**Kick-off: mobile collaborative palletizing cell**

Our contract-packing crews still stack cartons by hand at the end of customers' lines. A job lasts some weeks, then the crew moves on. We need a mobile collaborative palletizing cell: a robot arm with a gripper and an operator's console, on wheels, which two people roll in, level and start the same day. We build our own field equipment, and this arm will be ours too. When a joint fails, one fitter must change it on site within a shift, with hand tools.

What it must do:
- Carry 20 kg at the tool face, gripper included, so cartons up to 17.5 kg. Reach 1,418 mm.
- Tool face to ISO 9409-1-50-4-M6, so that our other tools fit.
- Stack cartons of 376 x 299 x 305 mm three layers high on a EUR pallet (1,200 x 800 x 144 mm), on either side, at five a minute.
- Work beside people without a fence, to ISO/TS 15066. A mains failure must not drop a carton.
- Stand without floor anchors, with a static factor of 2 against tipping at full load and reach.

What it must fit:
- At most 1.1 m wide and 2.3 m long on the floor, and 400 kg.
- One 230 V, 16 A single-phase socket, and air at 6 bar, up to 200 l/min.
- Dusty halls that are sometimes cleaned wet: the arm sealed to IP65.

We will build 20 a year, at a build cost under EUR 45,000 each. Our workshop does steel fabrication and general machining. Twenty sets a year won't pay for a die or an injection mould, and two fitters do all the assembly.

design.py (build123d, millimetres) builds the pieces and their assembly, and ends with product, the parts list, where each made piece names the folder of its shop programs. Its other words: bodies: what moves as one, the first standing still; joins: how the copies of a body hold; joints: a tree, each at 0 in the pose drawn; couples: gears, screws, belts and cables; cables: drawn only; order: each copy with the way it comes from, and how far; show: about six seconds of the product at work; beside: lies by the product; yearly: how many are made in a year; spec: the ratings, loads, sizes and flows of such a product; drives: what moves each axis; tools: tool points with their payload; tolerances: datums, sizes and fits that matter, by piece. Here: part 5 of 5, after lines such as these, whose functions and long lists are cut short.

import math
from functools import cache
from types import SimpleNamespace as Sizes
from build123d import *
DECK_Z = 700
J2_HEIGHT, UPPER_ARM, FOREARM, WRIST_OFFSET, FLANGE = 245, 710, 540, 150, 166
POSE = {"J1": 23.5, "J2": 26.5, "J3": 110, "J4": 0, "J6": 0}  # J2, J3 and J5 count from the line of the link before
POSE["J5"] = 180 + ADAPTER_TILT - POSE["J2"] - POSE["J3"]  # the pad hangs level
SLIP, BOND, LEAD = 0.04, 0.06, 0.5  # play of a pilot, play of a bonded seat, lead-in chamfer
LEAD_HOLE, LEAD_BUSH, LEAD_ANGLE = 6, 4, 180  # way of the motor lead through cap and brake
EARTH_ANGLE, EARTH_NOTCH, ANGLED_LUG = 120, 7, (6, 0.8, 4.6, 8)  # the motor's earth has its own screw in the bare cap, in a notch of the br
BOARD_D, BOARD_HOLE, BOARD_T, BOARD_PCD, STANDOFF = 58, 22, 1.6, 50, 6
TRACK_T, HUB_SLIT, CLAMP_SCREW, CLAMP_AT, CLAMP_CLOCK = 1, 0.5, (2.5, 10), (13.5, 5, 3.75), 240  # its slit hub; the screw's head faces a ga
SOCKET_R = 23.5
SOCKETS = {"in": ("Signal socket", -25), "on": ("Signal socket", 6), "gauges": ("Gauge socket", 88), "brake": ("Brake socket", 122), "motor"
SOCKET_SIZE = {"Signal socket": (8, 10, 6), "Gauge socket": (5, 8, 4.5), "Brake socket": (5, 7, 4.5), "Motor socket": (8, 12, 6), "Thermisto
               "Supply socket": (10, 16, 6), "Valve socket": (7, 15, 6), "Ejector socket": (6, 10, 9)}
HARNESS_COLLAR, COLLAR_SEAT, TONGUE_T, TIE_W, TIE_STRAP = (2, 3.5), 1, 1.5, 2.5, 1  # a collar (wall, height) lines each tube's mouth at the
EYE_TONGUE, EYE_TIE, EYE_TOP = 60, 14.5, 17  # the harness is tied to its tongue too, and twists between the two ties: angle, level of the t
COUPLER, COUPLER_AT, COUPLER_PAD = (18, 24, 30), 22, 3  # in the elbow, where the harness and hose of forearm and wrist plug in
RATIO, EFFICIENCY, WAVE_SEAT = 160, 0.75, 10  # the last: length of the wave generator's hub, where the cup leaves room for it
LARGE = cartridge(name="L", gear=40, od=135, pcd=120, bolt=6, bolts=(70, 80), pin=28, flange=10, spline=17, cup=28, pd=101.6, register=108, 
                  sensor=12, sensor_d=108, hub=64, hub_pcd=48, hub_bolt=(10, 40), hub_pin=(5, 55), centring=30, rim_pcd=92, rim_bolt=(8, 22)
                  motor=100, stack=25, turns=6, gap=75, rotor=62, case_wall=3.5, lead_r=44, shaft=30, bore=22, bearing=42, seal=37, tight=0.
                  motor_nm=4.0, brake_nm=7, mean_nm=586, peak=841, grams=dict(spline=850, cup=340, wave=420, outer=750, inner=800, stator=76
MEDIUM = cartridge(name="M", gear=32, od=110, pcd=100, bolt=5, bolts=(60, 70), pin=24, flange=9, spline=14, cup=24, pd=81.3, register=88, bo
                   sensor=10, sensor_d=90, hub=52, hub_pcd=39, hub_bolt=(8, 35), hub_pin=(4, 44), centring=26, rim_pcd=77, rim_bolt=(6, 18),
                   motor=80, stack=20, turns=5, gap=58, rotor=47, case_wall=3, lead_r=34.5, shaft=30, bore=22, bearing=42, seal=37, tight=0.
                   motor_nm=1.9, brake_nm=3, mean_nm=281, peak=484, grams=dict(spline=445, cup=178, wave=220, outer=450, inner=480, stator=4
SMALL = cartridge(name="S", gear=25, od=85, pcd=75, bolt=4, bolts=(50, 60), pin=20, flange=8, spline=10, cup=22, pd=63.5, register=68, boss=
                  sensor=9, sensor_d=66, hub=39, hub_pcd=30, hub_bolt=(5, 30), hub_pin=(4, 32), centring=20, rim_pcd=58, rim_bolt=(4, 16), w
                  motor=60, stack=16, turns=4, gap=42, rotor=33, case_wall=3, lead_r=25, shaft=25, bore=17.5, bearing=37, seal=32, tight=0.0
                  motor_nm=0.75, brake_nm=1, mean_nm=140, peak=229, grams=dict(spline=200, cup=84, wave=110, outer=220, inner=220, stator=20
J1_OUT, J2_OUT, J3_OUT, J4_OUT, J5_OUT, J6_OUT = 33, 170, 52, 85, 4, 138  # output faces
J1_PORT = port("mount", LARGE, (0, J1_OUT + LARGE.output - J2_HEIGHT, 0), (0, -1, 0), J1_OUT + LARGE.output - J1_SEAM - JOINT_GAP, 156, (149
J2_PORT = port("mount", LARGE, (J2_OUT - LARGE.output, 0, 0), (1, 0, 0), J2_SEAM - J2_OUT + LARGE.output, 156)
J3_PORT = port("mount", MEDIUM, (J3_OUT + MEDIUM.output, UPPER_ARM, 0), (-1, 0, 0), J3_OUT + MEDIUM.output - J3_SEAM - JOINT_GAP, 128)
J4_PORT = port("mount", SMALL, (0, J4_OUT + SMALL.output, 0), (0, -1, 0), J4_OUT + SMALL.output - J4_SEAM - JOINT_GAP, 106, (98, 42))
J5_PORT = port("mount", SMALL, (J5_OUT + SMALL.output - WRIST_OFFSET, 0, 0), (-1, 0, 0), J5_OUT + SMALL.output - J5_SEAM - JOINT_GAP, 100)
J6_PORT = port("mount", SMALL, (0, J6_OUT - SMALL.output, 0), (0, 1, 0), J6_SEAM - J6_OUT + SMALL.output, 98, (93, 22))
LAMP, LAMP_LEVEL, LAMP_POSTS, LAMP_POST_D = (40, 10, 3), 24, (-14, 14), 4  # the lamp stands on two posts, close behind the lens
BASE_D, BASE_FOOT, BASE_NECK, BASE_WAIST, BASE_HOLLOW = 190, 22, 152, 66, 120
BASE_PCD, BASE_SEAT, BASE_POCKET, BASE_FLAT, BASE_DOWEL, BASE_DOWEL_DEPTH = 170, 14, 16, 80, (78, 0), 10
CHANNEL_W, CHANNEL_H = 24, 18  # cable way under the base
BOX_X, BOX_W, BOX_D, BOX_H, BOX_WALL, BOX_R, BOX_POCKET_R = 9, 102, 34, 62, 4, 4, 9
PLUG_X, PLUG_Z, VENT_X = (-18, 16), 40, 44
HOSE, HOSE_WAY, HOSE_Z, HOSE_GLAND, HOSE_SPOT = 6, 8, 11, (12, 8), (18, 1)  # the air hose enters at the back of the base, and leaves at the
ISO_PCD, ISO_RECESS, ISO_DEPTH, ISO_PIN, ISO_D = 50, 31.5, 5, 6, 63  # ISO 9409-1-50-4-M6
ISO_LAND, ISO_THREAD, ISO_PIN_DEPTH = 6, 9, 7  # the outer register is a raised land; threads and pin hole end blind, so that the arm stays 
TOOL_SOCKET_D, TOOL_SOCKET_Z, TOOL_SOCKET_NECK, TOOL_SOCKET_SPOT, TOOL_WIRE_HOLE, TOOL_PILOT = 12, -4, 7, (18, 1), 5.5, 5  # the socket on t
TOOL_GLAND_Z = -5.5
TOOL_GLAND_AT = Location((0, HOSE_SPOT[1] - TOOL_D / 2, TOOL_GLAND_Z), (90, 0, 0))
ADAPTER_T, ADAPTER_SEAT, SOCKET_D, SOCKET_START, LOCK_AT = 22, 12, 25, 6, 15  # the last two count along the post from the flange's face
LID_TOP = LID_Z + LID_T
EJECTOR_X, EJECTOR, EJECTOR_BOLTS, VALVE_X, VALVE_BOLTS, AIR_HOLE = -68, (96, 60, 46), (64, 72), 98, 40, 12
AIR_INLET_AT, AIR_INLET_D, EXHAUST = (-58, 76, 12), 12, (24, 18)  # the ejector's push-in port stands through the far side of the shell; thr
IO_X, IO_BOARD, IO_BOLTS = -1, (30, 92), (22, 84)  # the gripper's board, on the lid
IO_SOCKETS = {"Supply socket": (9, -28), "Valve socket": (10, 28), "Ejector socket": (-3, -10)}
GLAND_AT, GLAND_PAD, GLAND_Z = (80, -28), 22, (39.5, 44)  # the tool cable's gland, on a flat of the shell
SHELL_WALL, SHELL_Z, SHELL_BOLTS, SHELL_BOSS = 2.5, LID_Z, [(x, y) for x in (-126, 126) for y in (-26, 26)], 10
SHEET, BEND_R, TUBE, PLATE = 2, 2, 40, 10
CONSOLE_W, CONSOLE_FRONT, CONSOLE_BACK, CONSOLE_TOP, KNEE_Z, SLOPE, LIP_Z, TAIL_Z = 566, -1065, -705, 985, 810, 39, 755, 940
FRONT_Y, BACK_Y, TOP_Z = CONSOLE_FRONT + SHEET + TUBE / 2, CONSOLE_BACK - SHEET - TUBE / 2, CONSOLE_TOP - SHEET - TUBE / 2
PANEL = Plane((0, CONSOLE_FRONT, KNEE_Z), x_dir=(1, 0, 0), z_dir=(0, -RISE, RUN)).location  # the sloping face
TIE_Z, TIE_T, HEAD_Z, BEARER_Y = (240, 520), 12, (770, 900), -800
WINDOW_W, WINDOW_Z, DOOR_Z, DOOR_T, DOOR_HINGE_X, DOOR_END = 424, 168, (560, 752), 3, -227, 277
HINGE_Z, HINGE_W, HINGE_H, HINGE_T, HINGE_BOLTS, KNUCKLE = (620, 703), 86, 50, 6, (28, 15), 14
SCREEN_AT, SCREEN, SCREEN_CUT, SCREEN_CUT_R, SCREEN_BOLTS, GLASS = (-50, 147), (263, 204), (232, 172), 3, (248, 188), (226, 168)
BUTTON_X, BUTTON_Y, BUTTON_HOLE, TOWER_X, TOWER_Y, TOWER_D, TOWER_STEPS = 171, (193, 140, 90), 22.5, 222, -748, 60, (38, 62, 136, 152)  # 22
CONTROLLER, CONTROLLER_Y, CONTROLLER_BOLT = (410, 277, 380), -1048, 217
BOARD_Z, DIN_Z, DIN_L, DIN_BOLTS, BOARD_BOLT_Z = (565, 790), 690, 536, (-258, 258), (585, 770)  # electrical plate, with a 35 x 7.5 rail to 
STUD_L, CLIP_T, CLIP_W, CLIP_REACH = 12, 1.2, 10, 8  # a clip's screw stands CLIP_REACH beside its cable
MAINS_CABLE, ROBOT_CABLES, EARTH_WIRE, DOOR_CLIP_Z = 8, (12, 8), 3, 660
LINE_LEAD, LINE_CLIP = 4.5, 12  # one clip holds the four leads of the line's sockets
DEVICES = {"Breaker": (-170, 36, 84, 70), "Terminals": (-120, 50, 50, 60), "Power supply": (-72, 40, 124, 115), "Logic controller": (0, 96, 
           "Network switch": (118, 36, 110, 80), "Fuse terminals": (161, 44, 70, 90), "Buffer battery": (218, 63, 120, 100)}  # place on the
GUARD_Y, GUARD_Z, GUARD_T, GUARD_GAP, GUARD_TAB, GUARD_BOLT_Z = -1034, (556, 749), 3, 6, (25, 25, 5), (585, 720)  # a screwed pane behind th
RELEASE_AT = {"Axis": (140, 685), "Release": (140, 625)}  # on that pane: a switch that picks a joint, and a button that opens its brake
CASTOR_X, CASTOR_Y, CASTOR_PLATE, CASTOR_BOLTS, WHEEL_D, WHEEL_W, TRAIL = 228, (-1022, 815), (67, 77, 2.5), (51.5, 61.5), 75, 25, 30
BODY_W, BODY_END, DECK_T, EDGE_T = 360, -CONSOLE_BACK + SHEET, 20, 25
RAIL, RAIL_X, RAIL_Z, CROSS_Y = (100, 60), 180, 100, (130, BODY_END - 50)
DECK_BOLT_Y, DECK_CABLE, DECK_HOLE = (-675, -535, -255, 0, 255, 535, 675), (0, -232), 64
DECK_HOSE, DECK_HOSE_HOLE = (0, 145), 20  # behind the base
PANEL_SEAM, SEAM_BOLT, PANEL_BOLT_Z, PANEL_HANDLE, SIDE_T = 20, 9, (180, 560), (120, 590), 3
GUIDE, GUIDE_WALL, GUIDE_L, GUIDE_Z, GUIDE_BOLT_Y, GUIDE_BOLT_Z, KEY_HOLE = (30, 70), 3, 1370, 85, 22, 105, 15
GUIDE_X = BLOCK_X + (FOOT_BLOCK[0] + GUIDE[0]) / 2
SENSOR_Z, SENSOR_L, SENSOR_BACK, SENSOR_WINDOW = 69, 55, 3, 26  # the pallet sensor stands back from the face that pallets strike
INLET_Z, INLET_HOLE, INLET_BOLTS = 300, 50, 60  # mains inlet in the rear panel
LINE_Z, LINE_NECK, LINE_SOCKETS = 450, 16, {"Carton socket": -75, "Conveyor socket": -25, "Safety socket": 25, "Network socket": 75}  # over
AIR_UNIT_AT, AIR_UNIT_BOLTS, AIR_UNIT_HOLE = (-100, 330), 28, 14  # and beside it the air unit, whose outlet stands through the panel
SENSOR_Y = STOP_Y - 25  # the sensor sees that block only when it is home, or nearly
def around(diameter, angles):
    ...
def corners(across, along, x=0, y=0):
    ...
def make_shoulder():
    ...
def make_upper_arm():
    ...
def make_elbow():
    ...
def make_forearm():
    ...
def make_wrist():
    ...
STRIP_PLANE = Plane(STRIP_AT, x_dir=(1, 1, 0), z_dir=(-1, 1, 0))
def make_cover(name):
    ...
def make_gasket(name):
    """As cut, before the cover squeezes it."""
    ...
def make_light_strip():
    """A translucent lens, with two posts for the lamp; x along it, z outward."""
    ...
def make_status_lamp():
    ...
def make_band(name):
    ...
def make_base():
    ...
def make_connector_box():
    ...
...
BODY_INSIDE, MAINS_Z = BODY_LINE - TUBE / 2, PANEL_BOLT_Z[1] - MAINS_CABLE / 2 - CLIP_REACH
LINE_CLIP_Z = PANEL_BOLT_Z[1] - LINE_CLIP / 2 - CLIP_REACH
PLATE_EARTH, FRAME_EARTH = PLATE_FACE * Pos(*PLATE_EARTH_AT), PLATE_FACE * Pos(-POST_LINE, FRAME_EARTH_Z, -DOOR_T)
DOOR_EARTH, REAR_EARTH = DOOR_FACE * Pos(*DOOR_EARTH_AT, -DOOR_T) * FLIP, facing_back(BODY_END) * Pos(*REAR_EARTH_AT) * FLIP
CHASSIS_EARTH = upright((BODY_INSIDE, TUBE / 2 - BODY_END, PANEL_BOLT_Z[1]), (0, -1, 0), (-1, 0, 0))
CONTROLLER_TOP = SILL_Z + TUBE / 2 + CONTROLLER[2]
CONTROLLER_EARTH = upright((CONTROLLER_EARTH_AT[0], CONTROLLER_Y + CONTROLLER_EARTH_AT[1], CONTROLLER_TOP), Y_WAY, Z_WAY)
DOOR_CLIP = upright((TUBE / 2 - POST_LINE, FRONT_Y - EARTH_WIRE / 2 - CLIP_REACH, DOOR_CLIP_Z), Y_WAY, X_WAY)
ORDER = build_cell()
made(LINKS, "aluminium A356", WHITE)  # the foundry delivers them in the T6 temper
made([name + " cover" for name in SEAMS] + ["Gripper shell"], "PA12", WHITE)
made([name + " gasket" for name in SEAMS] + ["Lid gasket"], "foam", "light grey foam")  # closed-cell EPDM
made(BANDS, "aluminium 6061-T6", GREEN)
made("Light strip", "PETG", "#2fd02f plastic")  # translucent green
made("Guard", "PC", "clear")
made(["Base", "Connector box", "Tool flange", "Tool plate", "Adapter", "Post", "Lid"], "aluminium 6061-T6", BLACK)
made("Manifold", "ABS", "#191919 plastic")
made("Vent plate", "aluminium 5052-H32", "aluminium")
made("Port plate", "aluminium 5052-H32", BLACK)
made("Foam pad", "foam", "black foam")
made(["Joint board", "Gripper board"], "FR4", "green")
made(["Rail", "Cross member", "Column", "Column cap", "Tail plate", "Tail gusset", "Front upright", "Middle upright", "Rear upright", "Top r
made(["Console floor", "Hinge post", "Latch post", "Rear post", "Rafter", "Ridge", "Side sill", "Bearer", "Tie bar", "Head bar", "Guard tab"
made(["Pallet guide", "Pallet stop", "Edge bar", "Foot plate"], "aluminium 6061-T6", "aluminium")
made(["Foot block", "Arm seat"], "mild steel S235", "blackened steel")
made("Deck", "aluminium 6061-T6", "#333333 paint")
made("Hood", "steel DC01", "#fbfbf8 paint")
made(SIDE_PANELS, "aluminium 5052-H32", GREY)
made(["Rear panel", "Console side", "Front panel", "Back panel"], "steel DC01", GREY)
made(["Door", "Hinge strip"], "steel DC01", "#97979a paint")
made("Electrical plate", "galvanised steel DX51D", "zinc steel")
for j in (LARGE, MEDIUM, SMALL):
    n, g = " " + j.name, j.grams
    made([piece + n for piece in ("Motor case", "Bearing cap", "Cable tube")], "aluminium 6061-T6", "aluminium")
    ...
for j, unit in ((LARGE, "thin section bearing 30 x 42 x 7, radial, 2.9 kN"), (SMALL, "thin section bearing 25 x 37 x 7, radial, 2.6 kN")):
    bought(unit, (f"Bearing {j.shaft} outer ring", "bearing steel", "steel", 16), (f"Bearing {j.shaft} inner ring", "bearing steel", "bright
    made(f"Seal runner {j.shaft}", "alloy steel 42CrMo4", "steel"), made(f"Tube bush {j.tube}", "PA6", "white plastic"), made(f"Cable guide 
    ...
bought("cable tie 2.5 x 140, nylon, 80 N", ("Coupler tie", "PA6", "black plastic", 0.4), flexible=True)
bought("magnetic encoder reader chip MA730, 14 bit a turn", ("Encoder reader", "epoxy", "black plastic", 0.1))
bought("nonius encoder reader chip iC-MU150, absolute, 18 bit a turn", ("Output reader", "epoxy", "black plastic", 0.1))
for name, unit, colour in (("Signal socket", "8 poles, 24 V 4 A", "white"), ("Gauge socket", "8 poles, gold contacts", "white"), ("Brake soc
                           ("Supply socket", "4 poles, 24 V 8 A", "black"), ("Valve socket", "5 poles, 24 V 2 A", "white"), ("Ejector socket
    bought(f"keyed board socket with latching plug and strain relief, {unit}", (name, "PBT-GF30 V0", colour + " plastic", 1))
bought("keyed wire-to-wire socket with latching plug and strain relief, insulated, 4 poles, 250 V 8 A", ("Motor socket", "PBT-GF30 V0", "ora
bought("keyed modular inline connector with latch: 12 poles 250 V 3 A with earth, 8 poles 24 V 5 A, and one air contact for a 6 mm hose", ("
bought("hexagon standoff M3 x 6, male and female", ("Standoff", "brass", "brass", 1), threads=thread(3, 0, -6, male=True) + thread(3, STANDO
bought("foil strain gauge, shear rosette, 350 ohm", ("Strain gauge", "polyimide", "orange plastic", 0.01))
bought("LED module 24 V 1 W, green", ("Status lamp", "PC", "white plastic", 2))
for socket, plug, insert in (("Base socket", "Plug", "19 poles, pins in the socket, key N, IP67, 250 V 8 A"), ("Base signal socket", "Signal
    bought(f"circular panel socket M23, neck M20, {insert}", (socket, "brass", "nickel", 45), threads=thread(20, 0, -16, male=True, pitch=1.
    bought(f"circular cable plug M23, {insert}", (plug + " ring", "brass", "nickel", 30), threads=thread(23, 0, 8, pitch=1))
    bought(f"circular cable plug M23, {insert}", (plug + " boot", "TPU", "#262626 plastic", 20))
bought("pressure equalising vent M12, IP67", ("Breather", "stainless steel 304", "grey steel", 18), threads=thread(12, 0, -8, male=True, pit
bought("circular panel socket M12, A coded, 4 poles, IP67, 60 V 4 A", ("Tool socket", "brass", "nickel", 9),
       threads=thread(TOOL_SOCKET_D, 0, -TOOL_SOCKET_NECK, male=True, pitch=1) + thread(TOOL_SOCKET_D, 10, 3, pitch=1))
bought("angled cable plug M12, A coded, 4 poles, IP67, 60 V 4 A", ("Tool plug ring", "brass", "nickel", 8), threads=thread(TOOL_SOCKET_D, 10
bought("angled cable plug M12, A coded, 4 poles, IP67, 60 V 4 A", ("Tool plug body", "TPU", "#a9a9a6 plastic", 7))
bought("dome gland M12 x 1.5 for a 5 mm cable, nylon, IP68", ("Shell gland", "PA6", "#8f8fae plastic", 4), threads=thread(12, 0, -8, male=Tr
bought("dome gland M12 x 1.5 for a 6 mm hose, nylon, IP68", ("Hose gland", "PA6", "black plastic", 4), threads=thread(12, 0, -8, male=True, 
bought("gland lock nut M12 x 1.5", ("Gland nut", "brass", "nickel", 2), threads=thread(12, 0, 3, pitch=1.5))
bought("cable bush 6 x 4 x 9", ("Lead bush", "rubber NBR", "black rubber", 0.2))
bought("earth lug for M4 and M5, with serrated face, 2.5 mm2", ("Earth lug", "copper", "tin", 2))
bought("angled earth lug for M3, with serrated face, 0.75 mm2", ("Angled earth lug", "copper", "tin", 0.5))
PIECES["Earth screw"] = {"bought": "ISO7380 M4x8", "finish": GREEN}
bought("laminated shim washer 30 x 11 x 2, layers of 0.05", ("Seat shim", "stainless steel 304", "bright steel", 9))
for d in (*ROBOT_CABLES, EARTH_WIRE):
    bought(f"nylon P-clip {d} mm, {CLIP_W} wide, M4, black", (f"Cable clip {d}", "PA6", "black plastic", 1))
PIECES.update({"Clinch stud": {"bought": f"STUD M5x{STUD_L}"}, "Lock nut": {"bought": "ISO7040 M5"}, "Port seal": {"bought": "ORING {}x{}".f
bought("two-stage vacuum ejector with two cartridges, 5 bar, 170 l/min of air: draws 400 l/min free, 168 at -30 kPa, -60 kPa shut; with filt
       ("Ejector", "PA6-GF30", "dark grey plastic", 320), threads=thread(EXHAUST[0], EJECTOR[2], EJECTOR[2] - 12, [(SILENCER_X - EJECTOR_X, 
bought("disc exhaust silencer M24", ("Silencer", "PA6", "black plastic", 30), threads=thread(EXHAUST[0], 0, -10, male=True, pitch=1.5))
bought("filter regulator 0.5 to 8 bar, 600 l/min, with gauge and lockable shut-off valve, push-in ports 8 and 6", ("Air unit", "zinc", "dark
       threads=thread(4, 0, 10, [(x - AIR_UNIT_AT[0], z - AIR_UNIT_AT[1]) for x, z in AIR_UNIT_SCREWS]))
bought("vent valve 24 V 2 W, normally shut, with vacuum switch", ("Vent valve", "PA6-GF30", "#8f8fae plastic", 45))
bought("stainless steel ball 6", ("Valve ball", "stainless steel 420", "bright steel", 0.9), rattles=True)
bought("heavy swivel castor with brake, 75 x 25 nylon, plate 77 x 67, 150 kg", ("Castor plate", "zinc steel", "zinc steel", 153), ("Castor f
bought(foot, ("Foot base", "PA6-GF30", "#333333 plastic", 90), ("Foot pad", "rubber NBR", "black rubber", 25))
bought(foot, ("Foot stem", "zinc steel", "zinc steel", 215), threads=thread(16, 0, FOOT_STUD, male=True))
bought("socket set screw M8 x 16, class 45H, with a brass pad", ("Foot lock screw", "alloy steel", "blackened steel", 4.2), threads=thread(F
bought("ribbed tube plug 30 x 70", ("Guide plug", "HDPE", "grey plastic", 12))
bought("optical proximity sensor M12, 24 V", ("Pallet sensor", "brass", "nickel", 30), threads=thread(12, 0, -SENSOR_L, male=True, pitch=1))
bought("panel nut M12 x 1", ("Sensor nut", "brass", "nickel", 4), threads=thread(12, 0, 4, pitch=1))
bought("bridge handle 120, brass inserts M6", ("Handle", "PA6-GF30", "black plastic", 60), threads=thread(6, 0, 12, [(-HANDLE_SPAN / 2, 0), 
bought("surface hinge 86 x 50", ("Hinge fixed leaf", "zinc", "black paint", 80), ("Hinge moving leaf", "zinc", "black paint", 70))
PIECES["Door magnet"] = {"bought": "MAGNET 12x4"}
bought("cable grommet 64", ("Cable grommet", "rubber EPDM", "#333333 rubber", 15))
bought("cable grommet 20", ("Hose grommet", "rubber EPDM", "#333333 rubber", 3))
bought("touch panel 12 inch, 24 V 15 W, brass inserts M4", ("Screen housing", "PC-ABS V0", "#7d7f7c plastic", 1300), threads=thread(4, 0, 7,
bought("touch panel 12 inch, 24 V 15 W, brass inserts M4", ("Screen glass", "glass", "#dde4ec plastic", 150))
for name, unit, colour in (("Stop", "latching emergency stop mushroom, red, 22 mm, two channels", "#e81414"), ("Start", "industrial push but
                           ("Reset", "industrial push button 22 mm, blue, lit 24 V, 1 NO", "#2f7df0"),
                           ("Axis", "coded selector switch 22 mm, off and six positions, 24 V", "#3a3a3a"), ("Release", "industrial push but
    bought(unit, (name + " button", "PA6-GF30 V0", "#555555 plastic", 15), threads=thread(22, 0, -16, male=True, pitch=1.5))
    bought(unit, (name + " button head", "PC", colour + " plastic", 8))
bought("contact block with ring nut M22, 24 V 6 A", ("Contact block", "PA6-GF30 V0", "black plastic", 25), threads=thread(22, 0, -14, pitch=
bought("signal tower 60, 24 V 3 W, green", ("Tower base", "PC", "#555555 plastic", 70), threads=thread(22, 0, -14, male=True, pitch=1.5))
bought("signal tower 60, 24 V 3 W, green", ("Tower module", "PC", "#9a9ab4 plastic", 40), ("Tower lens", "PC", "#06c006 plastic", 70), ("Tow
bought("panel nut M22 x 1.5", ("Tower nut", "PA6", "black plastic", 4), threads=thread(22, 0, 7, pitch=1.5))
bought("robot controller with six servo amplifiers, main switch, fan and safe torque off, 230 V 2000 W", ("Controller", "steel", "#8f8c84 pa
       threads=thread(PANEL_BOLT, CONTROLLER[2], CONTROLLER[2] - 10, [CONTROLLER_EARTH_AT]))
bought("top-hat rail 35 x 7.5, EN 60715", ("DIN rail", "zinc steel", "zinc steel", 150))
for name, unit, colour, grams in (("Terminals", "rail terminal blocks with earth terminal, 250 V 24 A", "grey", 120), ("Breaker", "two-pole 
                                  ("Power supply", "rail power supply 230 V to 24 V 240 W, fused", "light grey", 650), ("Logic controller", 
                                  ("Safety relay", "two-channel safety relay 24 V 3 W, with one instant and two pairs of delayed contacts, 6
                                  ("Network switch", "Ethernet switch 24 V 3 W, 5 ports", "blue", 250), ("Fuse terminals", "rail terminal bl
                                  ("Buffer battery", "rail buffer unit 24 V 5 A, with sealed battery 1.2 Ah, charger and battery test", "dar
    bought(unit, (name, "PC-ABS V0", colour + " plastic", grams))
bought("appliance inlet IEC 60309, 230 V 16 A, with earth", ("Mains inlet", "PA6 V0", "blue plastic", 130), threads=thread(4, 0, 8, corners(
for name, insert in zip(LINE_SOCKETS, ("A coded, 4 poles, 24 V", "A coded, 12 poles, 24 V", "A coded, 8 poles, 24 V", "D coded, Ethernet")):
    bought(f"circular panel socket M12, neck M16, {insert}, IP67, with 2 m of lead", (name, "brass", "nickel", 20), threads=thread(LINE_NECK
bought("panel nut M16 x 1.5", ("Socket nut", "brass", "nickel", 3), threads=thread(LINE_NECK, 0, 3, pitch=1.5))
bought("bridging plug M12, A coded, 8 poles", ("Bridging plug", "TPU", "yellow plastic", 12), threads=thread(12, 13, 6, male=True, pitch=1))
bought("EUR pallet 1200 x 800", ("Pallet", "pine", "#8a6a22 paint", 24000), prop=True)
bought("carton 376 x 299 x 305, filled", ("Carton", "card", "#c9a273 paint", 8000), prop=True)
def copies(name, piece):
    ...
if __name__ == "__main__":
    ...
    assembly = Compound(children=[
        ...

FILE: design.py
        *copies("Hinge moving leaf", make_hinge_moving_leaf()),  # Hinge moving leaf
        *copies("Countersunk screw M5x16", make_screw("ISO10642", 5, 16)),  # Countersunk screw M5x16
        *copies("Wrist", make_wrist()),  # Wrist
        *copies("Wrist ring", make_band("Wrist ring")),  # Wrist ring
        *copies("Motor case S", make_motor_case(SMALL)),  # Motor case S
        *copies("Stator S", make_stator(SMALL)),  # Stator S
        *copies("Rotor shaft S", make_rotor_shaft(SMALL)),  # Rotor shaft S
        *copies("Rotor S", make_rotor(SMALL)),  # Rotor S
        *copies("Bearing 25 outer ring", make_bearing_outer(SMALL)),  # Bearing 25 outer ring
        *copies("Bearing 25 inner ring", make_bearing_inner(SMALL)),  # Bearing 25 inner ring
        *copies("Bearing cap S", make_bearing_cap(SMALL)),  # Bearing cap S
        *copies("Shaft seal 25", make_shaft_seal(SMALL)),  # Shaft seal 25
        *copies("Wave generator S", make_wave_generator(SMALL)),  # Wave generator S
        *copies("Seal runner 25", make_seal_runner(SMALL)),  # Seal runner 25
        *copies("Brake S", make_brake(SMALL)),  # Brake S
        *copies("Angled earth lug", make_angled_lug()),  # Angled earth lug
        *copies("Brake disc S", make_brake_disc(SMALL)),  # Brake disc S
        *copies("Encoder ring 25", make_encoder_ring(SMALL)),  # Encoder ring 25
        *copies("Dowel 4x20", make_dowel(4, 20)),  # Dowel 4x20
        *copies("Lead bush", make_lead_bush()),  # Lead bush
        *copies("Countersunk screw M3x8", make_screw("ISO10642", 3, 8)),  # Countersunk screw M3x8
        *copies("Cap screw M3x12", make_screw("ISO4762", 3, 12)),  # Cap screw M3x12
        *copies("Standoff", make_standoff()),  # Standoff
        *copies("Joint board", make_joint_board()),  # Joint board
        *copies("Encoder reader", make_encoder_reader()),  # Encoder reader
        *copies("Output reader", make_output_reader()),  # Output reader
        *copies("Signal socket", make_socket("Signal socket")),  # Signal socket
        *copies("Gauge socket", make_socket("Gauge socket")),  # Gauge socket
        *copies("Brake socket", make_socket("Brake socket")),  # Brake socket
        *copies("Thermistor socket", make_socket("Thermistor socket")),  # Thermistor socket
        *copies("Motor socket", make_socket("Motor socket")),  # Motor socket
        *copies("Cap screw M3x6", make_screw("ISO4762", 3, 6)),  # Cap screw M3x6
        *copies("Flexspline S", make_flexspline(SMALL)),  # Flexspline S
        *copies("V-ring 16", make_v_ring(SMALL)),  # V-ring 16
        *copies("Circular spline S", make_circular_spline(SMALL)),  # Circular spline S
        *copies("Gear case S", make_gear_case(SMALL)),  # Gear case S
        *copies("Roller bearing outer ring S", make_roller_outer_ring(SMALL)),  # Roller bearing outer ring S
        *copies("Roller bearing inner ring S", make_roller_inner_ring(SMALL)),  # Roller bearing inner ring S
        *copies("Cap screw M4x50", make_screw("ISO4762", 4, 50)),  # Cap screw M4x50
        *copies("Torque sensor S", make_torque_sensor(SMALL)),  # Torque sensor S
        *copies("Cable tube S", make_cable_tube(SMALL)),  # Cable tube S
        *copies("Spring pin 4x30", make_spring_pin(SMALL)),  # Spring pin 4x30
        *copies("Harness collar S", make_harness_collar(SMALL)),  # Harness collar S
        *copies("Output ring 16", make_output_ring(SMALL)),  # Output ring 16
        *copies("Tube bush 16", make_tube_bush(SMALL)),  # Tube bush 16
        *copies("Cable guide 16", make_cable_guide(SMALL)),  # Cable guide 16
        *copies("Cap screw M2.5x10", make_screw("ISO4762", *CLAMP_SCREW)),  # Cap screw M2.5x10
        *copies("Cable tie 16", make_cable_tie(SMALL)),  # Cable tie 16
        *copies("Strain gauge", make_strain_gauge()),  # Strain gauge
        *copies("Dowel 3x10", make_dowel(3, 10)),  # Dowel 3x10
        *copies("Cap screw M5x30", make_screw("ISO4762", 5, 30)),  # Cap screw M5x30
        *copies("Cap screw M4x60", make_screw("ISO4762", 4, 60)),  # Cap screw M4x60
        *copies("Tool flange", make_tool_flange()),  # Tool flange
        *copies("Output seal S", make_output_seal(SMALL)),  # Output seal S
        *copies("Washer screw M4x16", make_washer_screw(4, 16)),  # Washer screw M4x16
        *copies("Cap screw M4x16", make_screw("ISO4762", 4, 16)),  # Cap screw M4x16
        *copies("Tool plate", make_tool_plate()),  # Tool plate
        *copies("Tool socket", make_tool_socket()),  # Tool socket
        *copies("Hose gland", make_gland(HOSE)),  # Hose gland
        *copies("Cap screw M4x12", make_screw("ISO4762", 4, 12)),  # Cap screw M4x12
        *copies("Forearm", make_forearm()),  # Forearm
        *copies("Forearm ring", make_band("Forearm ring")),  # Forearm ring
        *copies("Elbow", make_elbow()),  # Elbow
        *copies("Output seal M", make_output_seal(MEDIUM)),  # Output seal M
        *copies("Upper arm", make_upper_arm()),  # Upper arm
        *copies("Output seal L", make_output_seal(LARGE)),  # Output seal L
        *copies("Motor case M", make_motor_case(MEDIUM)),  # Motor case M
        *copies("Stator M", make_stator(MEDIUM)),  # Stator M
        *copies("Rotor shaft M", make_rotor_shaft(MEDIUM)),  # Rotor shaft M
        *copies("Rotor M", make_rotor(MEDIUM)),  # Rotor M
        *copies("Bearing 30 outer ring", make_bearing_outer(LARGE)),  # Bearing 30 outer ring
        *copies("Bearing 30 inner ring", make_bearing_inner(LARGE)),  # Bearing 30 inner ring
        *copies("Bearing cap M", make_bearing_cap(MEDIUM)),  # Bearing cap M
        *copies("Shaft seal 30", make_shaft_seal(LARGE)),  # Shaft seal 30
        *copies("Wave generator M", make_wave_generator(MEDIUM)),  # Wave generator M
        *copies("Seal runner 30", make_seal_runner(LARGE)),  # Seal runner 30
        *copies("Brake M", make_brake(MEDIUM)),  # Brake M
        *copies("Brake disc M", make_brake_disc(MEDIUM)),  # Brake disc M
        *copies("Encoder ring 30", make_encoder_ring(LARGE)),  # Encoder ring 30
        *copies("Dowel 5x24", make_dowel(5, 24)),  # Dowel 5x24
        *copies("Cap screw M3x16", make_screw("ISO4762", 3, 16)),  # Cap screw M3x16
        *copies("Flexspline M", make_flexspline(MEDIUM)),  # Flexspline M
        *copies("V-ring 20", make_v_ring(LARGE)),  # V-ring 20
        *copies("Circular spline M", make_circular_spline(MEDIUM)),  # Circular spline M
        *copies("Gear case M", make_gear_case(MEDIUM)),  # Gear case M
        *copies("Roller bearing outer ring M", make_roller_outer_ring(MEDIUM)),  # Roller bearing outer ring M
        *copies("Roller bearing inner ring M", make_roller_inner_ring(MEDIUM)),  # Roller bearing inner ring M
        *copies("Cap screw M5x60", make_screw("ISO4762", 5, 60)),  # Cap screw M5x60
        *copies("Torque sensor M", make_torque_sensor(MEDIUM)),  # Torque sensor M
        *copies("Cable tube M", make_cable_tube(MEDIUM)),  # Cable tube M
        *copies("Spring pin 4x35", make_spring_pin(MEDIUM)),  # Spring pin 4x35
        *copies("Harness collar M", make_harness_collar(MEDIUM)),  # Harness collar M
        *copies("Output ring 20", make_output_ring(LARGE)),  # Output ring 20
        *copies("Tube bush 20", make_tube_bush(LARGE)),  # Tube bush 20
        *copies("Cable guide 20", make_cable_guide(LARGE)),  # Cable guide 20
        *copies("Cable tie 20", make_cable_tie(LARGE)),  # Cable tie 20
        *copies("Elbow coupler", make_elbow_coupler()),  # Elbow coupler
        *copies("Coupler tie", make_coupler_tie()),  # Coupler tie
        *copies("Dowel 4x10", make_dowel(4, 10)),  # Dowel 4x10
        *copies("Cap screw M8x35", make_screw("ISO4762", 8, 35)),  # Cap screw M8x35
        *copies("Cap screw M5x70", make_screw("ISO4762", 5, 70)),  # Cap screw M5x70
        *copies("Base", make_base()),  # Base
        *copies("Earth screw", make_screw("ISO7380", 4, 8)),  # Earth screw
        *copies("Connector box", make_connector_box()),  # Connector box
        *copies("Button screw M4x6", make_screw("ISO7380", 4, 6)),  # Button screw M4x6
        *copies("Vent plate", make_vent_plate()),  # Vent plate
        *copies("Button screw M3x6", make_screw("ISO7380", 3, 6)),  # Button screw M3x6
        *copies("Cap screw M5x40", make_screw("ISO4762", 5, 40)),  # Cap screw M5x40
        *copies("Base socket", make_base_socket()),  # Base socket
        *copies("Base signal socket", make_base_socket(signal=True)),  # Base signal socket
        *copies("Breather", make_breather()),  # Breather
        *copies("Shoulder", make_shoulder()),  # Shoulder
        *copies("Base ring", make_band("Base ring")),  # Base ring
        *copies("Motor case L", make_motor_case(LARGE)),  # Motor case L
        *copies("Stator L", make_stator(LARGE)),  # Stator L
        *copies("Rotor shaft L", make_rotor_shaft(LARGE)),  # Rotor shaft L
        *copies("Rotor L", make_rotor(LARGE)),  # Rotor L
        *copies("Bearing cap L", make_bearing_cap(LARGE)),  # Bearing cap L
        *copies("Wave generator L", make_wave_generator(LARGE)),  # Wave generator L
        *copies("Brake L", make_brake(LARGE)),  # Brake L
        *copies("Brake disc L", make_brake_disc(LARGE)),  # Brake disc L
        *copies("Dowel 6x28", make_dowel(6, 28)),  # Dowel 6x28
        *copies("Flexspline L", make_flexspline(LARGE)),  # Flexspline L
        *copies("Circular spline L", make_circular_spline(LARGE)),  # Circular spline L
        *copies("Gear case L", make_gear_case(LARGE)),  # Gear case L
        *copies("Roller bearing outer ring L", make_roller_outer_ring(LARGE)),  # Roller bearing outer ring L
        *copies("Roller bearing inner ring L", make_roller_inner_ring(LARGE)),  # Roller bearing inner ring L
        *copies("Cap screw M6x70", make_screw("ISO4762", 6, 70)),  # Cap screw M6x70
        *copies("Torque sensor L", make_torque_sensor(LARGE)),  # Torque sensor L
        *copies("Cable tube L", make_cable_tube(LARGE)),  # Cable tube L
        *copies("Spring pin 5x40", make_spring_pin(LARGE)),  # Spring pin 5x40
        *copies("Harness collar L", make_harness_collar(LARGE)),  # Harness collar L
        *copies("Dowel 5x10", make_dowel(5, 10)),  # Dowel 5x10
        *copies("Cap screw M10x40", make_screw("ISO4762", 10, 40)),  # Cap screw M10x40
        *copies("Cap screw M6x80", make_screw("ISO4762", 6, 80)),  # Cap screw M6x80
        *copies("Washer screw M8x22", make_washer_screw(8, 22)),  # Washer screw M8x22
        *copies("Washer screw M6x18", make_washer_screw(6, 18)),  # Washer screw M6x18
        *copies("Shoulder cover", make_cover("Shoulder")),  # Shoulder cover
        *copies("Shoulder gasket", make_gasket("Shoulder")),  # Shoulder gasket
        *copies("Light strip", make_light_strip()),  # Light strip
        *copies("Status lamp", make_status_lamp()),  # Status lamp
        *copies("Cap screw M4x10", make_screw("ISO4762", 4, 10)),  # Cap screw M4x10
        *copies("Lower cover", make_cover("Lower")),  # Lower cover
        *copies("Lower gasket", make_gasket("Lower")),  # Lower gasket
        *copies("Upper cover", make_cover("Upper")),  # Upper cover
        *copies("Upper gasket", make_gasket("Upper")),  # Upper gasket
        *copies("Elbow cover", make_cover("Elbow")),  # Elbow cover
        *copies("Elbow gasket", make_gasket("Elbow")),  # Elbow gasket
        *copies("Forearm cover", make_cover("Forearm")),  # Forearm cover
        *copies("Forearm gasket", make_gasket("Forearm")),  # Forearm gasket
        *copies("Cap screw M3x10", make_screw("ISO4762", 3, 10)),  # Cap screw M3x10
        *copies("Wrist cover", make_cover("Wrist")),  # Wrist cover
        *copies("Wrist gasket", make_gasket("Wrist")),  # Wrist gasket
        *copies("Cap screw M8x50", make_screw("ISO4762", 8, 50)),  # Cap screw M8x50
        *copies("Plug ring", make_plug_ring()),  # Plug ring
        *copies("Plug boot", make_plug_boot()),  # Plug boot
        *copies("Signal plug ring", make_plug_ring(signal=True)),  # Signal plug ring
        *copies("Signal plug boot", make_plug_boot()),  # Signal plug boot
        *copies("Adapter", make_adapter()),  # Adapter
        *copies("Cap screw M6x20", make_screw("ISO4762", 6, 20)),  # Cap screw M6x20
        *copies("Manifold", make_manifold()),  # Manifold
        *copies("Port plate", make_port_plate()),  # Port plate
        *copies("Foam pad", make_foam_pad()),  # Foam pad
        *copies("Valve ball", make_valve_ball()),  # Valve ball
        *copies("Lid gasket", make_lid_gasket()),  # Lid gasket
        *copies("Lid", make_lid()),  # Lid
        *copies("Button screw M4x16", make_screw("ISO7380", 4, 16)),  # Button screw M4x16
        *copies("Port seal", make_port_seal()),  # Port seal
        *copies("Post", make_post()),  # Post
        *copies("Ejector", make_ejector()),  # Ejector
        *copies("Vent valve", make_vent_valve()),  # Vent valve
        *copies("Cap screw M5x12", make_screw("ISO4762", 5, 12)),  # Cap screw M5x12
        *copies("Gripper board", make_gripper_board()),  # Gripper board
        *copies("Supply socket", make_socket("Supply socket")),  # Supply socket
        *copies("Valve socket", make_socket("Valve socket")),  # Valve socket
        *copies("Ejector socket", make_socket("Ejector socket")),  # Ejector socket
        *copies("Gripper shell", make_gripper_shell()),  # Gripper shell
        *copies("Shell gland", make_gland(5)),  # Shell gland
        *copies("Gland nut", make_gland_nut()),  # Gland nut
        *copies("Silencer", make_silencer()),  # Silencer
        *copies("Tool plug ring", make_tool_plug_ring()),  # Tool plug ring
        *copies("Tool plug body", make_tool_plug_body()),  # Tool plug body
        *copies("Rear panel", make_rear_panel()),  # Rear panel
        *copies("Mains inlet", make_mains_inlet()),  # Mains inlet
        *copies("Carton socket", make_line_socket()),  # Carton socket
        *copies("Conveyor socket", make_line_socket()),  # Conveyor socket
        *copies("Safety socket", make_line_socket()),  # Safety socket
        *copies("Network socket", make_line_socket()),  # Network socket
        *copies("Socket nut", make_socket_nut()),  # Socket nut
        *copies("Bridging plug", make_bridging_plug()),  # Bridging plug
        *copies("Air unit", make_air_unit()),  # Air unit
        *copies("Console side", make_console_side()),  # Console side
        *copies("Long side panel", make_side_panel("Long side panel")),  # Long side panel
        *copies("Short side panel", make_side_panel("Short side panel")),  # Short side panel
        *copies("Pallet", make_pallet()),  # Pallet

        *copies("Carton", make_carton()),  # Carton
    ])

# The ranges are the arm's own. On this trolley the controller also keeps J2 within 120 degrees of upright, and the tool clear of the console
JOINTS, COUPLES, DRIVES = [], [], []
for (name, a), parent, child in zip(AXES.items(), list(LINK_AT), list(LINK_AT)[1:]):
    line = {"at": spot(a.at, 0, 0, 0), "axis": way(a.at, 0, 0, a.sense)}
    JOINTS += [{"name": name, "type": "hinge", "on": parent, "moves": child, **line, "range": a.range}, {"name": name + " rotor", "type": "hinge", "on": a.case, "moves": name + " rotor", **line}]
    COUPLES.append({"follows": name + " rotor", "drive": name, "ratio": -RATIO if a.case == parent else RATIO, "between": [a.wave, a.flexspline], "unit": True})
    DRIVES.append({"joint": name, "by": [a.stator, a.rotor], "rated": a.j.rated, "peak": a.j.peak, "speed": a.speed, "brake": True})
for name, at in CASTORS:
    JOINTS += [{"name": name, "type": "hinge", "on": "frame", "moves": name, "at": spot(at, 0, 0, 0), "axis": [0, 0, 1]},
               {"name": name + " wheel", "type": "hinge", "on": name, "moves": name + " wheel", "at": spot(at, 0, -TRAIL, WHEEL_Z), "axis": [1, 0, 0]}]
JOINTS.append({"name": "door", "type": "hinge", "on": "frame", "moves": "door", "at": spot(DOOR_FACE, DOOR_HINGE_X, HINGE_Z[0], KNUCKLE / 2), "axis": [0, 0, -1], "range": [0, 180],
               "holds_by": ["Door magnet-1", "Door-1"]})

# ================================================================ cables
# 230 V, 16 A: mains inlet, terminals, breaker; from there to the controller (2000 W) and to the 24 V supply (10 A). All of it lies behind the screwed guard.
# Earth: inlet to the rear panel; terminals to controller, supply, electrical plate, hood, door, console frame and chassis. The panels that carry nothing live are earthed by their screws.
#   In the arm, from the motor socket's earth pin: to base and connector box, and by the fourth core of each motor's cable to its bearing cap, and so to its casting; from the coupler to
#   the elbow. Each has a lug under a screw of its own, on a seat that is left bare. No earth core is under 0.75 mm2: 0.07 ohm from the base to J6.
# 200 V, with peaks of 8 A (J1, J2), 4 A (J3) and 2 A (J4 to J6): six servo amplifiers in the controller, the motor cable to the base, then one screened cable through the hollow
#   shafts to each motor's socket: phases of 0.5 mm2 for J1 to J3, and of 0.25 for the wrist. The controller has its own fan.
# 24 V, 7 A in all: the supply feeds only the fuse terminals, and through them the buffer battery. Every load has a fuse there.
#   From the supply: screen, 2 A; safety relay with stop and reset buttons, 1 A; pallet sensors and the line's sockets, 1 A; brakes, 4 A.
#   From the battery, for half an hour without mains: logic controller with network switch, towers and start button, 2 A; the arm's boards, 1 A; brake release, 1 A.
# The arm's signal cable starts at the fuse terminals, with two rails of 24 V, and two RS-485 pairs from the controller:
#   boards, 0.6 A, 0.25 mm2, always on: from plug to plug, with the pairs of channels A and B. A reads one bridge, the rotor's encoder and the thermistor, and switches the brake.
#     B reads the other bridge and the output's encoder, and reads the brake's switch back. Each bridge has its own four wires, and its channel measures the current in it.
#     The controller stops the arm if the two disagree, or if either finds a wire open.
#   brakes, 2.6 A, 0.5 mm2, through two contacts of the safety relay in series: in the same plugs, 0.5 V down at J6. J2's plug feeds the status lamp from it.
#   From J6's plug the boards' rail and pair A go on to the tool socket. The gripper's board switches the ejector's valve and the vent valve, and reads the vacuum switch.
#     The ejector starts when the pad has landed; the arm lifts once the switch has made, and its torque sensors then weigh the carton. Without 24 V the ejector goes on drawing.
# Air, 6 bar, 170 l/min while a carton is held: air unit, then one hose 6 x 4 through deck, base and hollow shafts to the ejector, which is left 5 bar.
# The line: one socket each for the infeed's carton sensor and the conveyor's handshake (logic controller), for Ethernet, and for safety: two channels of a scanner or second stop button
#   in series with the red button, and two contacts that halt the conveyor. A plug bridges the channels where there is none.
# Stop, category 1: both contacts of the red button go to the safety relay. It has the controller ramp the axes down, cuts the brakes' rail after 0.4 s, and opens the safe
#   torque off after 0.5 s. So the brakes close whatever a board does, while the encoders stay awake and the gripper keeps its carton.
# Brake release, to free a person after a stop or without mains or controller: while the yellow button is held, it opens a stop channel and puts the brakes' rail on the battery.
#   The logic controller then takes over pair A, and has the board of the joint that the switch picks open its brake, in pulses that keep the joint under 5 deg/s.
CABLES, BEND = [], 3.1


def cable(d, stops, finish="black rubber"):
    """A cable along straight lines between (body, point) stops, with a bend of a little over three diameters at each corner. It is parted where a stop is None."""
    if None in stops:
        return cable(d, stops[:stops.index(None)], finish), cable(d, stops[stops.index(None) + 1:], finish)
    points = [Vector(p) for _, p in stops]
    ways = [(b - a).normalized() for a, b in zip(points, points[1:])]
    through = [(stops[0][0], points[0], ways[0])]
    for (body, _), p, a, b in zip(stops[1:], points[1:], ways, ways[1:]):
        reach = BEND * d * math.tan(math.radians(a.get_angle(b)) / 2)
        through += [(body, p - a * reach, a), (body, p + b * reach, b)] if reach > 1.5 else [(body, p, (a + b).normalized())]
    through.append((stops[-1][0], points[-1], ways[-1]))
    kept = [t for k, t in enumerate(through) if k == 0 or (t[1] - through[k - 1][1]).dot(t[2]) > 0.8]
    CABLES.append({"d": d, "finish": finish, "through": [[body, [round(v, 2) for v in p], [round(v, 4) for v in w]] for body, p, w in kept]})


def on(body, place, *points):
    return [(body, spot(place, *p)) for p in points]


def back_of(p):
    return (Vector(p.origin) + Vector(p.way) * p.j.board_back).to_tuple()[:2]


# The harness's way through each link, in the link's plane, from one hollow shaft to the next.
# Its cores are single ETFE wires that lie loose in sleeves, so that they can wind up between the two ties of a joint; they are drawn as round cables
# The hose is not tied, and twists over its whole length.
RUNS = [("shoulder", [back_of(J1_PORT), (0, -39), (-33, 0), back_of(J2_PORT)]),
        ("upper arm", [(J2_OUT, 0), (222, 0), (216, 75), (198, 170), (190, 560), (204, 630), (228, UPPER_ARM), back_of(J3_PORT)]),
        ("elbow", [(J3_OUT - COUPLER_AT - COUPLER[2], 0), (-24, 0), (-24, 34), (0, 58), (0, J4_OUT)]),
        ("forearm", [back_of(J4_PORT), (0, 270), (-16, 350), (-18, 490), (-30, FOREARM), (J5_OUT, FOREARM)]),
        ("wrist", [back_of(J5_PORT), (0, 0), back_of(J6_PORT)])]


def strand(d, near, far=None):
    """A cable's diameter, and its place in the bundle before and after the elbow's coupler: above the link's plane, and to the left."""
    return Sizes(d=d, near=near, far=far)


MOTOR_CABLES = {"J1": strand(4, (0.5, -0.5)), "J2": strand(4, (-1.7, -6.5)), "J3": strand(4, (2.8, -6.1)),
                "J4": strand(3.2, (6.3, -3), (3.3, 3.9)), "J5": strand(3.2, (5, 5), (0, 5.1)), "J6": strand(3.2, (-6.6, 2.4), (-3.3, 3.9))}
SIGNAL_CABLE, AIR_HOSE, GAUGE_LEAD = strand(4.5, (-5.8, -2.7), (-4, -1.9)), strand(HOSE, (-1, 5.6), (1.8, -3.2)), strand(2, (7.6, 0.8), (5.7, 0.5))  # all together fill 43% of the tube at J1 and 46% at J4
TOOL_CABLE = strand(3, None, MOTOR_CABLES["J6"].far)
FROM_OUTPUT = ("J1", "J4", "J5")  # the harness comes through these joints before it reaches their boards
BRAKE_LEAD_Z = 13.5  # it passes over an arm of the guide


def over_socket(name, key, height, outward=0, lean=0):
    """A point so far over a joint's board, and the plug under it. lean: how much further out the point lies."""
    a, (piece, angle) = AXES[name], SOCKETS[key]
    (x, y), (u, v) = (around(2 * (SOCKET_R + more), [-angle])[0] for more in (outward + lean, outward))
    return on(a.case, a.at, (x, y, a.j.board_back - height), (u, v, a.j.board_back - SOCKET_SIZE[piece][2]))


def run(k, s, start=None, end=None):
    """The stops of one cable of the bundle in a link. start, end: the joint and the socket where it begins or ends, if not in the hollow shaft."""
    (body, line), (high, aside) = RUNS[k], s.near if k < 2 else s.far
    line = [Vector(*p) for p in line]
    ways = [(b - a).normalized() for a, b in zip(line, line[1:])]
    lefts = [Vector(-w.Y, w.X) for w in ways]
    shifts = [lefts[0], *((a + b) / (1 + a.dot(b)) for a, b in zip(lefts, lefts[1:])), lefts[-1]]
    stops = on(body, LINK_AT[body], *[tuple(p + shift * aside + Vector(0, 0, high)) for p, shift in zip(line, shifts)])
    if start:
        stops[:2] = over_socket(*start, (line[1] - line[0]).length)[::-1]
    if end:
        stops[-2:] = over_socket(*end, (line[-1] - line[-2]).length)
        if len(line) == 3 and not start:  # it leaves the guide before it turns
            stops.insert(1, *on(body, LINK_AT[body], tuple(line[0] + ways[0] * (EYE_TOP + s.d) + lefts[0] * aside + Vector(0, 0, high))))
    if body == "elbow":
        stops[:0] = [*on(body, ELBOW_AT, *[(x, -s.near[1], s.near[0]) for x in (J3_OUT, J3_OUT - COUPLER_AT)]), None]
    return stops


def turn_back(name, s, key):
    """Through the guide's eye, and round to a socket."""
    a = AXES[name]
    (high, aside), crown = s.far if a.j is SMALL else s.near, EYE_TOP + BEND * s.d
    aside *= 1 if name in FROM_OUTPUT else -1
    outward, lean = (2, 2) if s.d > 3.5 else (0, -12) if (name, key) == ("J6", "gauges") else (0, 0)  # J5's guide stands over that socket of J6
    return on(a.case, a.at, (high, aside, a.j.board_back), (high, aside, a.j.board_back - crown)) + over_socket(name, key, crown, outward, lean)


def from_base(x, high, aside):
    low = CHANNEL_H / 2
    return on("frame", BASE_AT, (x + high / 2, -BASE_FLAT - 24, PLUG_Z - 10), (x + high / 2, -BASE_FLAT - 24, low + aside / 2), (high, -BASE_FLAT - 10, low + aside),
              (high, -aside, low + aside), (high, -aside, J1_OUT))


for k, (name, a) in enumerate(AXES.items()):
    j, s, turns_back = a.j, MOTOR_CABLES[name], name in FROM_OUTPUT
    stops = from_base(PLUG_X[0], *s.near) + [stop for n in range(k) for stop in run(n, s, end=(name, "motor") if n == k - 1 and not turns_back else None)]
    cable(s.d, stops + (turn_back(name, s, "motor") if turns_back else []), "orange rubber")
    s, before = SIGNAL_CABLE, list(AXES)[k - 1]
    stops = from_base(PLUG_X[1], *s.near) if k == 0 else run(k - 1, s, start=(before, "on") if before in FROM_OUTPUT else None, end=None if turns_back else (name, "in"))
    cable(s.d, (turn_back(before, s, "on")[::-1] if k and before not in FROM_OUTPUT else []) + stops + (turn_back(name, s, "in") if turns_back else []), "black rubber")
    s, over = GAUGE_LEAD, j.tie + TIE_W + 1
    lane = (s.far if j is SMALL else s.near)[0]
    cable(s.d, on(a.output, a.cup * FLIP, (j.window_r, 0, 0.5), (j.window_r, 0, over), (lane, 0, over), (lane, 0, 0)) + turn_back(name, s, "gauges"), "white rubber")
    side = SOCKET_SIZE["Motor socket"][1] / 2
    inlet = a.board * Rot(0, 0, SOCKETS["motor"][1]) * Pos(SOCKET_R, -side)  # on the motor socket's side
    for n, ((x, y), colour) in enumerate(zip(around(2, (180, 60, 300)), ("brown", "black", "grey"))):  # the three phases, from the stator to the motor socket
        cable(1.6, on(a.case, a.at, (x - j.lead_r, y, j.cap_front + 1), (x - j.lead_r, y, j.board_back - 4)) + on(a.case, inlet, (3 - 2 * n, 0, 4)), colour + " rubber")
    reach, height = ANGLED_LUG[2:]
    cable(1.6, on(a.case, a.earth, (reach, 0, height), (reach, 0, j.cap_back - j.board_back + 4)) + on(a.case, inlet, (2, 2 * side, 4)), "green rubber")  # earth, from its lug to the other side
    x, y = -BOARD_D / 2 + 2, -LEAD_HOLE / 2 - 0.1
    cable(1.6, on(a.case, a.at, (x, y, j.brake_back), (x, y, j.board_back - BRAKE_LEAD_Z)) + over_socket(name, "brake", BRAKE_LEAD_Z), "red rubber")
    cable(0.8, on(a.case, a.at, (1.5 - j.lead_r, 0, j.cap_front + 1), (1.5 - j.lead_r, 0, j.board_back - 7.5)) + over_socket(name, "thermistor", 7.5), "white rubber")
x = TOOL_CABLE.far[0]  # the tool's cable and the hose leave the last tube over the heads of the hub's screws
cable(TOOL_CABLE.d, turn_back("J6", TOOL_CABLE, "on")[::-1] + on("tool", J6_OUTPUT, (x, -3, 30), (x, -3, -8), (0, 14, -8), (0, SMALL.window_d / 2, TOOL_SOCKET_Z - 0.7))
      + on("tool", TOOL_SIDE, (0, 0, -TOOL_SOCKET_NECK)), "grey rubber")
(high, aside), (x, y, z), hose_bend = AIR_HOSE.near, AIR_INLET_AT, BEND * HOSE + 4
cable(HOSE, on("frame", facing_back(BODY_END) * Pos(*AIR_UNIT_AT), (0, 0, -6), (0, 0, -70)) + on("frame", BASE_AT, (*DECK_HOSE, -140), (*DECK_HOSE, HOSE_Z), (0, BASE_HOLLOW / 2 - 10, HOSE_Z), (high, -aside, HOSE_Z), (high, -aside, J1_OUT))
      + [stop for n in range(len(RUNS)) for stop in run(n, AIR_HOSE)] + on("tool", J6_OUTPUT, (1.2, 3.5, 40), (1.2, 3.5, -9.3), (0, -18, -9.3), (0, -31, TOOL_GLAND_Z))
      + on("tool", J6_OUTPUT * TOOL_GLAND_AT, (0, 0, GLAND_H + hose_bend)) + on("tool", PAD_AT, (x, y + hose_bend, LID_TOP + z), (x, y - 14, LID_TOP + z)), "black plastic")
cable(1.6, on("elbow", ELBOW_EARTH, (reach, 0, height), (reach, 0, 54)) + on("elbow", ELBOW_AT, (-10, 9, -6), (J3_OUT - COUPLER_AT - COUPLER[2], 9, -6)), "green rubber")
cable(2, on("frame", BASE_EARTH, (18, 0, 2.5), (28, 0, 2.5)) + on("frame", BASE_AT, (-10, -40, 9), (-10, -BASE_FLAT - 10, 9), (PLUG_X[0] - 7, -BASE_FLAT - 24, 9), (PLUG_X[0] - 7, -BASE_FLAT - 24, PLUG_Z - 7)), "green rubber")
cable(2, on("frame", BOX_EARTH, (18, 0, 2.5)) + on("frame", BOX_AT, (PLUG_X[0] + 3, -9, PLUG_Z + 6), (PLUG_X[0] + 3, 16 - BOX_D, PLUG_Z + 6)), "green rubber")
for k, colour in ((-1, "red"), (1, "black")):  # the status lamp's leads
    cable(1.2, over_socket("J2", "on", 16, 0.7 * k - 2.5)[::-1] + on("shoulder", SHOULDER_AT * STRIP_PLANE.offset(LAMP_LEVEL - LAMP[2]).location, (k, 0, -18), (k, 0, 0)), colour + " rubber")


def io_socket(name, x, z):
    """A place on one of the gripper board's sockets."""
    return PAD_AT * Pos(IO_X + IO_SOCKETS[name][0] + x, IO_SOCKETS[name][1], LID_TOP + STANDOFF + BOARD_T + z)


socket = io_socket("Supply socket", SOCKET_SIZE["Supply socket"][0] / 2, 3)
cable(5, on("tool", TOOL_PLUG_AT, (TOOL_PLUG_TAIL, 0, TOOL_PLUG_BEND), (TOOL_PLUG_TAIL + 16, 0, TOOL_PLUG_BEND))
      + on("tool", PAD_AT * Pos(*GLAND_AT), (0, 0, SHELL_Z + GLAND_Z[1] + 40), (0, 0, LID_TOP + STANDOFF + BOARD_T + 3)) + on("tool", socket, (0, 0, 0)), "light grey rubber")
socket = io_socket("Valve socket", SOCKET_SIZE["Valve socket"][0] / 2, 3)
cable(3, on("tool", socket, (0, 0, 0), (48, 0, 0)) + on("tool", PAD_AT, (VALVE_X - 24, 6, LID_TOP + 16), (VALVE_X - 12, 6, LID_TOP + 16)))
socket = io_socket("Ejector socket", 0, SOCKET_SIZE["Ejector socket"][2])
cable(3, on("tool", socket, (0, 0, 0), (0, 0, 12), (EJECTOR_X + EJECTOR[0] / 2 - IO_X - IO_SOCKETS["Ejector socket"][0], 0, 12)))


def terminal(name, end, across=0, out=30):
    """A terminal on top of a device (end 1) or under it (-1), and a point further above or below it."""
    x, _, height, _ = DEVICES[name]
    return on("frame", PLATE_FACE, (x + across, DIN_Z + end * height / 2, out), (x + across, DIN_Z + end * 84, out))


def into(place, depth):
    return on("frame", place, (0, 0, -depth - 35), (0, 0, -depth))


behind = terminal("Fuse terminals", -1, 6, 12)[0]  # the signal cable rises behind the controller
for x, d in zip(PLUG_X, ROBOT_CABLES):
    low, (far, y, _) = TIE_Z[1] - TUBE / 2 - CLIP_T - d / 2, behind[1]
    stops = on("frame", WORLD, (x, -BASE_FLAT - BOX_D - 64, DECK_Z + PLUG_Z), (x, DECK_CABLE[1] + 8, DECK_Z + PLUG_Z), (x, DECK_CABLE[1] + 8, low), (x, -BODY_END, low))
    cable(d, stops + (on("frame", WORLD, (x, CONTROLLER_Y + CONTROLLER[1], low)) if x == PLUG_X[0] else on("frame", WORLD, (x, y, low), (far, y, low)) + [behind]))

WIRE_Y = BACK_Y - TUBE / 2 - DOOR_T - 30
UNDER_PLATE = (CONTROLLER_TOP + BOARD_Z[0]) / 2
MAINS_X = CLIP_T + MAINS_CABLE / 2 - BODY_INSIDE
cable(MAINS_CABLE, on("frame", WORLD, (0, BODY_END - 28, INLET_Z), (0, 560, INLET_Z), (MAINS_X, 140, MAINS_Z), (MAINS_X, PANEL_SEAM, MAINS_Z), (MAINS_X, TUBE / 2 - BODY_END, MAINS_Z), (MAINS_X, -BODY_END, MAINS_Z), (MAINS_X, WIRE_Y, UNDER_PLATE))
      + terminal("Terminals", -1, MAINS_X - DEVICES["Terminals"][0])[:1])
for d, start, end, colour in ((5, ("Terminals", 1, -10), ("Breaker", 1), "brown"), (4, ("Breaker", -1, 8, 54), ("Power supply", -1, 0, 54), "brown"),
                              (EARTH_WIRE, ("Terminals", -1, 12, 26), ("Power supply", -1, -12, 26), "green"), (5, ("Power supply", 1, 12, 22), ("Fuse terminals", 1, 14, 22), "blue"),
                              (5, ("Fuse terminals", -1, 14, 50), ("Buffer battery", -1, -6, 50), "blue"), (3, ("Fuse terminals", 1, -14, 32), ("Logic controller", 1, -30, 32), "blue"),
                              (3, ("Fuse terminals", 1, -6, 40), ("Safety relay", 1, -14, 40), "blue"), (3, ("Fuse terminals", 1, 2, 48), ("Network switch", 1, -10, 48), "blue"),
                              (4, ("Fuse terminals", 1, -6, 12), ("Safety relay", 1, 18, 12), "red"), (4, ("Fuse terminals", -1, -16, 56), ("Logic controller", -1, 42, 56), "grey"),
                              (4, ("Logic controller", -1, 30, 45), ("Network switch", -1, -10, 45), "grey")):
    cable(d, terminal(*start) + terminal(*end)[::-1], colour + " rubber")
for d, start, colour in ((8, ("Breaker", -1, -6), "black"), (5, ("Safety relay", -1), "yellow"), (5, ("Network switch", -1, 8), "grey"), (5, ("Fuse terminals", -1, -6, 36), "grey")):
    (body, (x, y, z)), _ = terminal(*start)
    cable(d, on(body, WORLD, (x, y, z), (x, y, CONTROLLER_TOP)), colour + " rubber")

def earth_wire(stops, lug, rise=50, body="frame"):
    cable(EARTH_WIRE, stops + on(body, lug, *[(36, 0, rise)] * (rise > 0), (36, 0, 2.5), (18, 0, 2.5)), "green rubber")


earth_wire(terminal("Terminals", -1, 0, 22), PLATE_EARTH, 22)
earth_wire(terminal("Terminals", -1, 6, 46), CONTROLLER_EARTH, 0)
earth_wire(terminal("Terminals", 1, 15, 20), HOOD_EARTH)
earth_wire(terminal("Terminals", 1, 5, 14), FRAME_EARTH, 25)
earth_wire(terminal("Terminals", -1, 18, 42)[:1] + on("frame", WORLD, *[(x, WIRE_Y - 12, PANEL_BOLT_Z[1]) for x in (DEVICES["Terminals"][0] + 18, BODY_INSIDE - 2.5)]), CHASSIS_EARTH, 0)
held = CLIP_T + EARTH_WIRE / 2
loop = on("frame", DOOR_CLIP, (70, 84, held), (0, 84, held), (0, 30, held), (0, 0, held), (0, -30, held), (0, -85, 12), (0, -85, 100)) + on("door", DOOR_EARTH, (58, 0, 8))  # for the door's swing
earth_wire(terminal("Terminals", 1, -5, 42) + loop, DOOR_EARTH, 0, "door")
earth_wire(on("frame", facing_front(BODY_END), (12, INLET_Z - 10, 28), (12, INLET_Z - 10, 50)), REAR_EARTH)
for y, start in zip(BUTTON_Y, (("Safety relay", 1, 0, 60), ("Logic controller", 1, 36, 55), ("Safety relay", 1, 12, 80))):
    cable(4, terminal(*start) + into(PANEL * Pos(BUTTON_X, y), SHEET + 46), "grey rubber")
for x, across in ((-TOWER_X, -15), (TOWER_X, 15)):
    cable(4, terminal("Logic controller", 1, across, 54) + on("frame", WORLD, (x, TOWER_Y - 22, 850), (x, TOWER_Y - 22, 925), (x, TOWER_Y, 950), (x, TOWER_Y, CONSOLE_TOP)), "grey rubber")
for x, start, colour in ((-30, ("Fuse terminals", 1, 12, 66), "blue"), (30, ("Network switch", 1, 8, 60), "grey")):
    cable(4, terminal(*start) + into(PANEL * Pos(SCREEN_AT[0] + x, SCREEN_AT[1]), 34), colour + " rubber")
for point, start in zip(RELEASE_AT.values(), (("Logic controller", 1, 44, 58), ("Fuse terminals", 1, -14, 70))):
    stops = terminal(*start)
    cable(4, stops + on("frame", Pos(0, -90, 0), stops[1][1]) + into(GUARD_FACE * Pos(*point), GUARD_T + 46), "grey rubber")
for k in (-1, 1):  # the pallet sensors' leads; the ties that hold the thin leads to the frame are left out
    x, tail, low = DEVICES["Logic controller"][0] + 12 * k, GUIDE_X + GUIDE[0] / 2 - SENSOR_BACK - SENSOR_L - 6, RAIL_Z - RAIL[1] / 2 - 4
    cable(4, on("frame", WORLD, (k * tail, SENSOR_Y, SENSOR_Z), (k * (tail - 8), SENSOR_Y, SENSOR_Z), (k * (tail - 22), SENSOR_Y, low), (k * RAIL_X, SENSOR_Y, low), (k * RAIL_X, 0, low), (k * 105, 0, low),
                (k * 105, 0, 220), (k * 100, -300, 340), (x, -560, UNDER_PLATE), (x, WIRE_Y, UNDER_PLATE)) + terminal("Logic controller", -1, 12 * k)[:1], "grey rubber")
for x, (u, v), (name, across) in zip(LINE_SOCKETS.values(), corners(LINE_LEAD, LINE_LEAD, BODY_INSIDE - CLIP_T - LINE_CLIP / 2, LINE_CLIP_Z),
                                     (("Logic controller", 22), ("Logic controller", 36), ("Safety relay", 12), ("Network switch", -14))):
    far = DEVICES[name][0] + across
    cable(LINE_LEAD, on("frame", WORLD, (-x, BODY_END + SHEET - 26, LINE_Z), (-x, 620, LINE_Z), (u, 140, v), (u, PANEL_SEAM, v), (u, -140, v), (far, -620, UNDER_PLATE), (far, WIRE_Y, UNDER_PLATE))
          + terminal(name, -1, across)[:1], "grey rubber")

OVER_INFEED, ON_INFEED = (-81.5, 42, 32.5, 3.5, 125, 10), (-81.5, 43.5, 64.5, 3, 91.5, 8)
OVER_PALLET, ON_PALLET, AWAY = (-165.5, 34, 47, 5.5, 118.5, 16), (-165.5, 36.5, 71.5, 5, 91.5, 13.5), (-166.5, 33.5, 44.5, 15, 115.5, 48.5)
SHOW = [{"move": {name: angle - POSE[name] for name, angle in zip(AXES, pose)}, "seconds": seconds}
        for pose, seconds in ((OVER_INFEED, 1.8), (ON_INFEED, 0.7), (OVER_INFEED, 0.7), (OVER_PALLET, 1.5), (ON_PALLET, 0.7), (AWAY, 0.8))]

# The gripper is centred by the ISO 9409 recess and clocked by its pin, so both pieces hold the pin's hole close to their register
PIN_POSITION, REGISTER_POSITION = 0.02, 0.025
TOLERANCES = {name: {"general": "ISO 2768-mK", "datums": [[ISO_PCD / 2, 0, 0], [register / 2, 0, -ISO_DEPTH / 2]],
                     "features": [{"at": [register / 2, 0, -ISO_DEPTH / 2], "size": fit_class, "position": REGISTER_POSITION}, {"at": [0, ISO_PCD / 2, level], "size": "H7", "position": PIN_POSITION}]}
              for name, register, fit_class, level in (("Tool plate", ISO_RECESS, "H7", -ISO_PIN_DEPTH / 2), ("Adapter", ISO_RECESS - SLIP, "h7", ADAPTER_SEAT / 2))}
TOLERANCES["Tool plate"]["features"].append({"at": [ISO_D / 2, 0, -ISO_LAND / 2], "size": "h7", "position": REGISTER_POSITION})  # the outer register

product = {
    "name": "Mobile collaborative palletizing cell",
    "yearly": 20,
    "pieces": PIECES,
    "bodies": BODIES,
    "joins": JOINS,
    "joints": JOINTS,
    "couples": COUPLES,
    "drives": DRIVES,
    "tools": [{"on": "Tool plate-1", "at": spot(PAD_AT, 0, 0, 0), "payload_kg": 17.5}],  # 20 kg at the flange, less 2.5 for the gripper with its adapter
    "cables": CABLES,
    "order": ORDER,
    "tolerances": TOLERANCES,
    "beside": ["Pallet-1"],
    "show": SHOW,
    "spec": {"grams": 335000,  # an estimate: 41 kg of arm, with gripper, controller, frame, sheet and electrics
             "volts": 230, "watts": 2300, "mates": [["Tool plate-1", "PCD 50"]]},
}
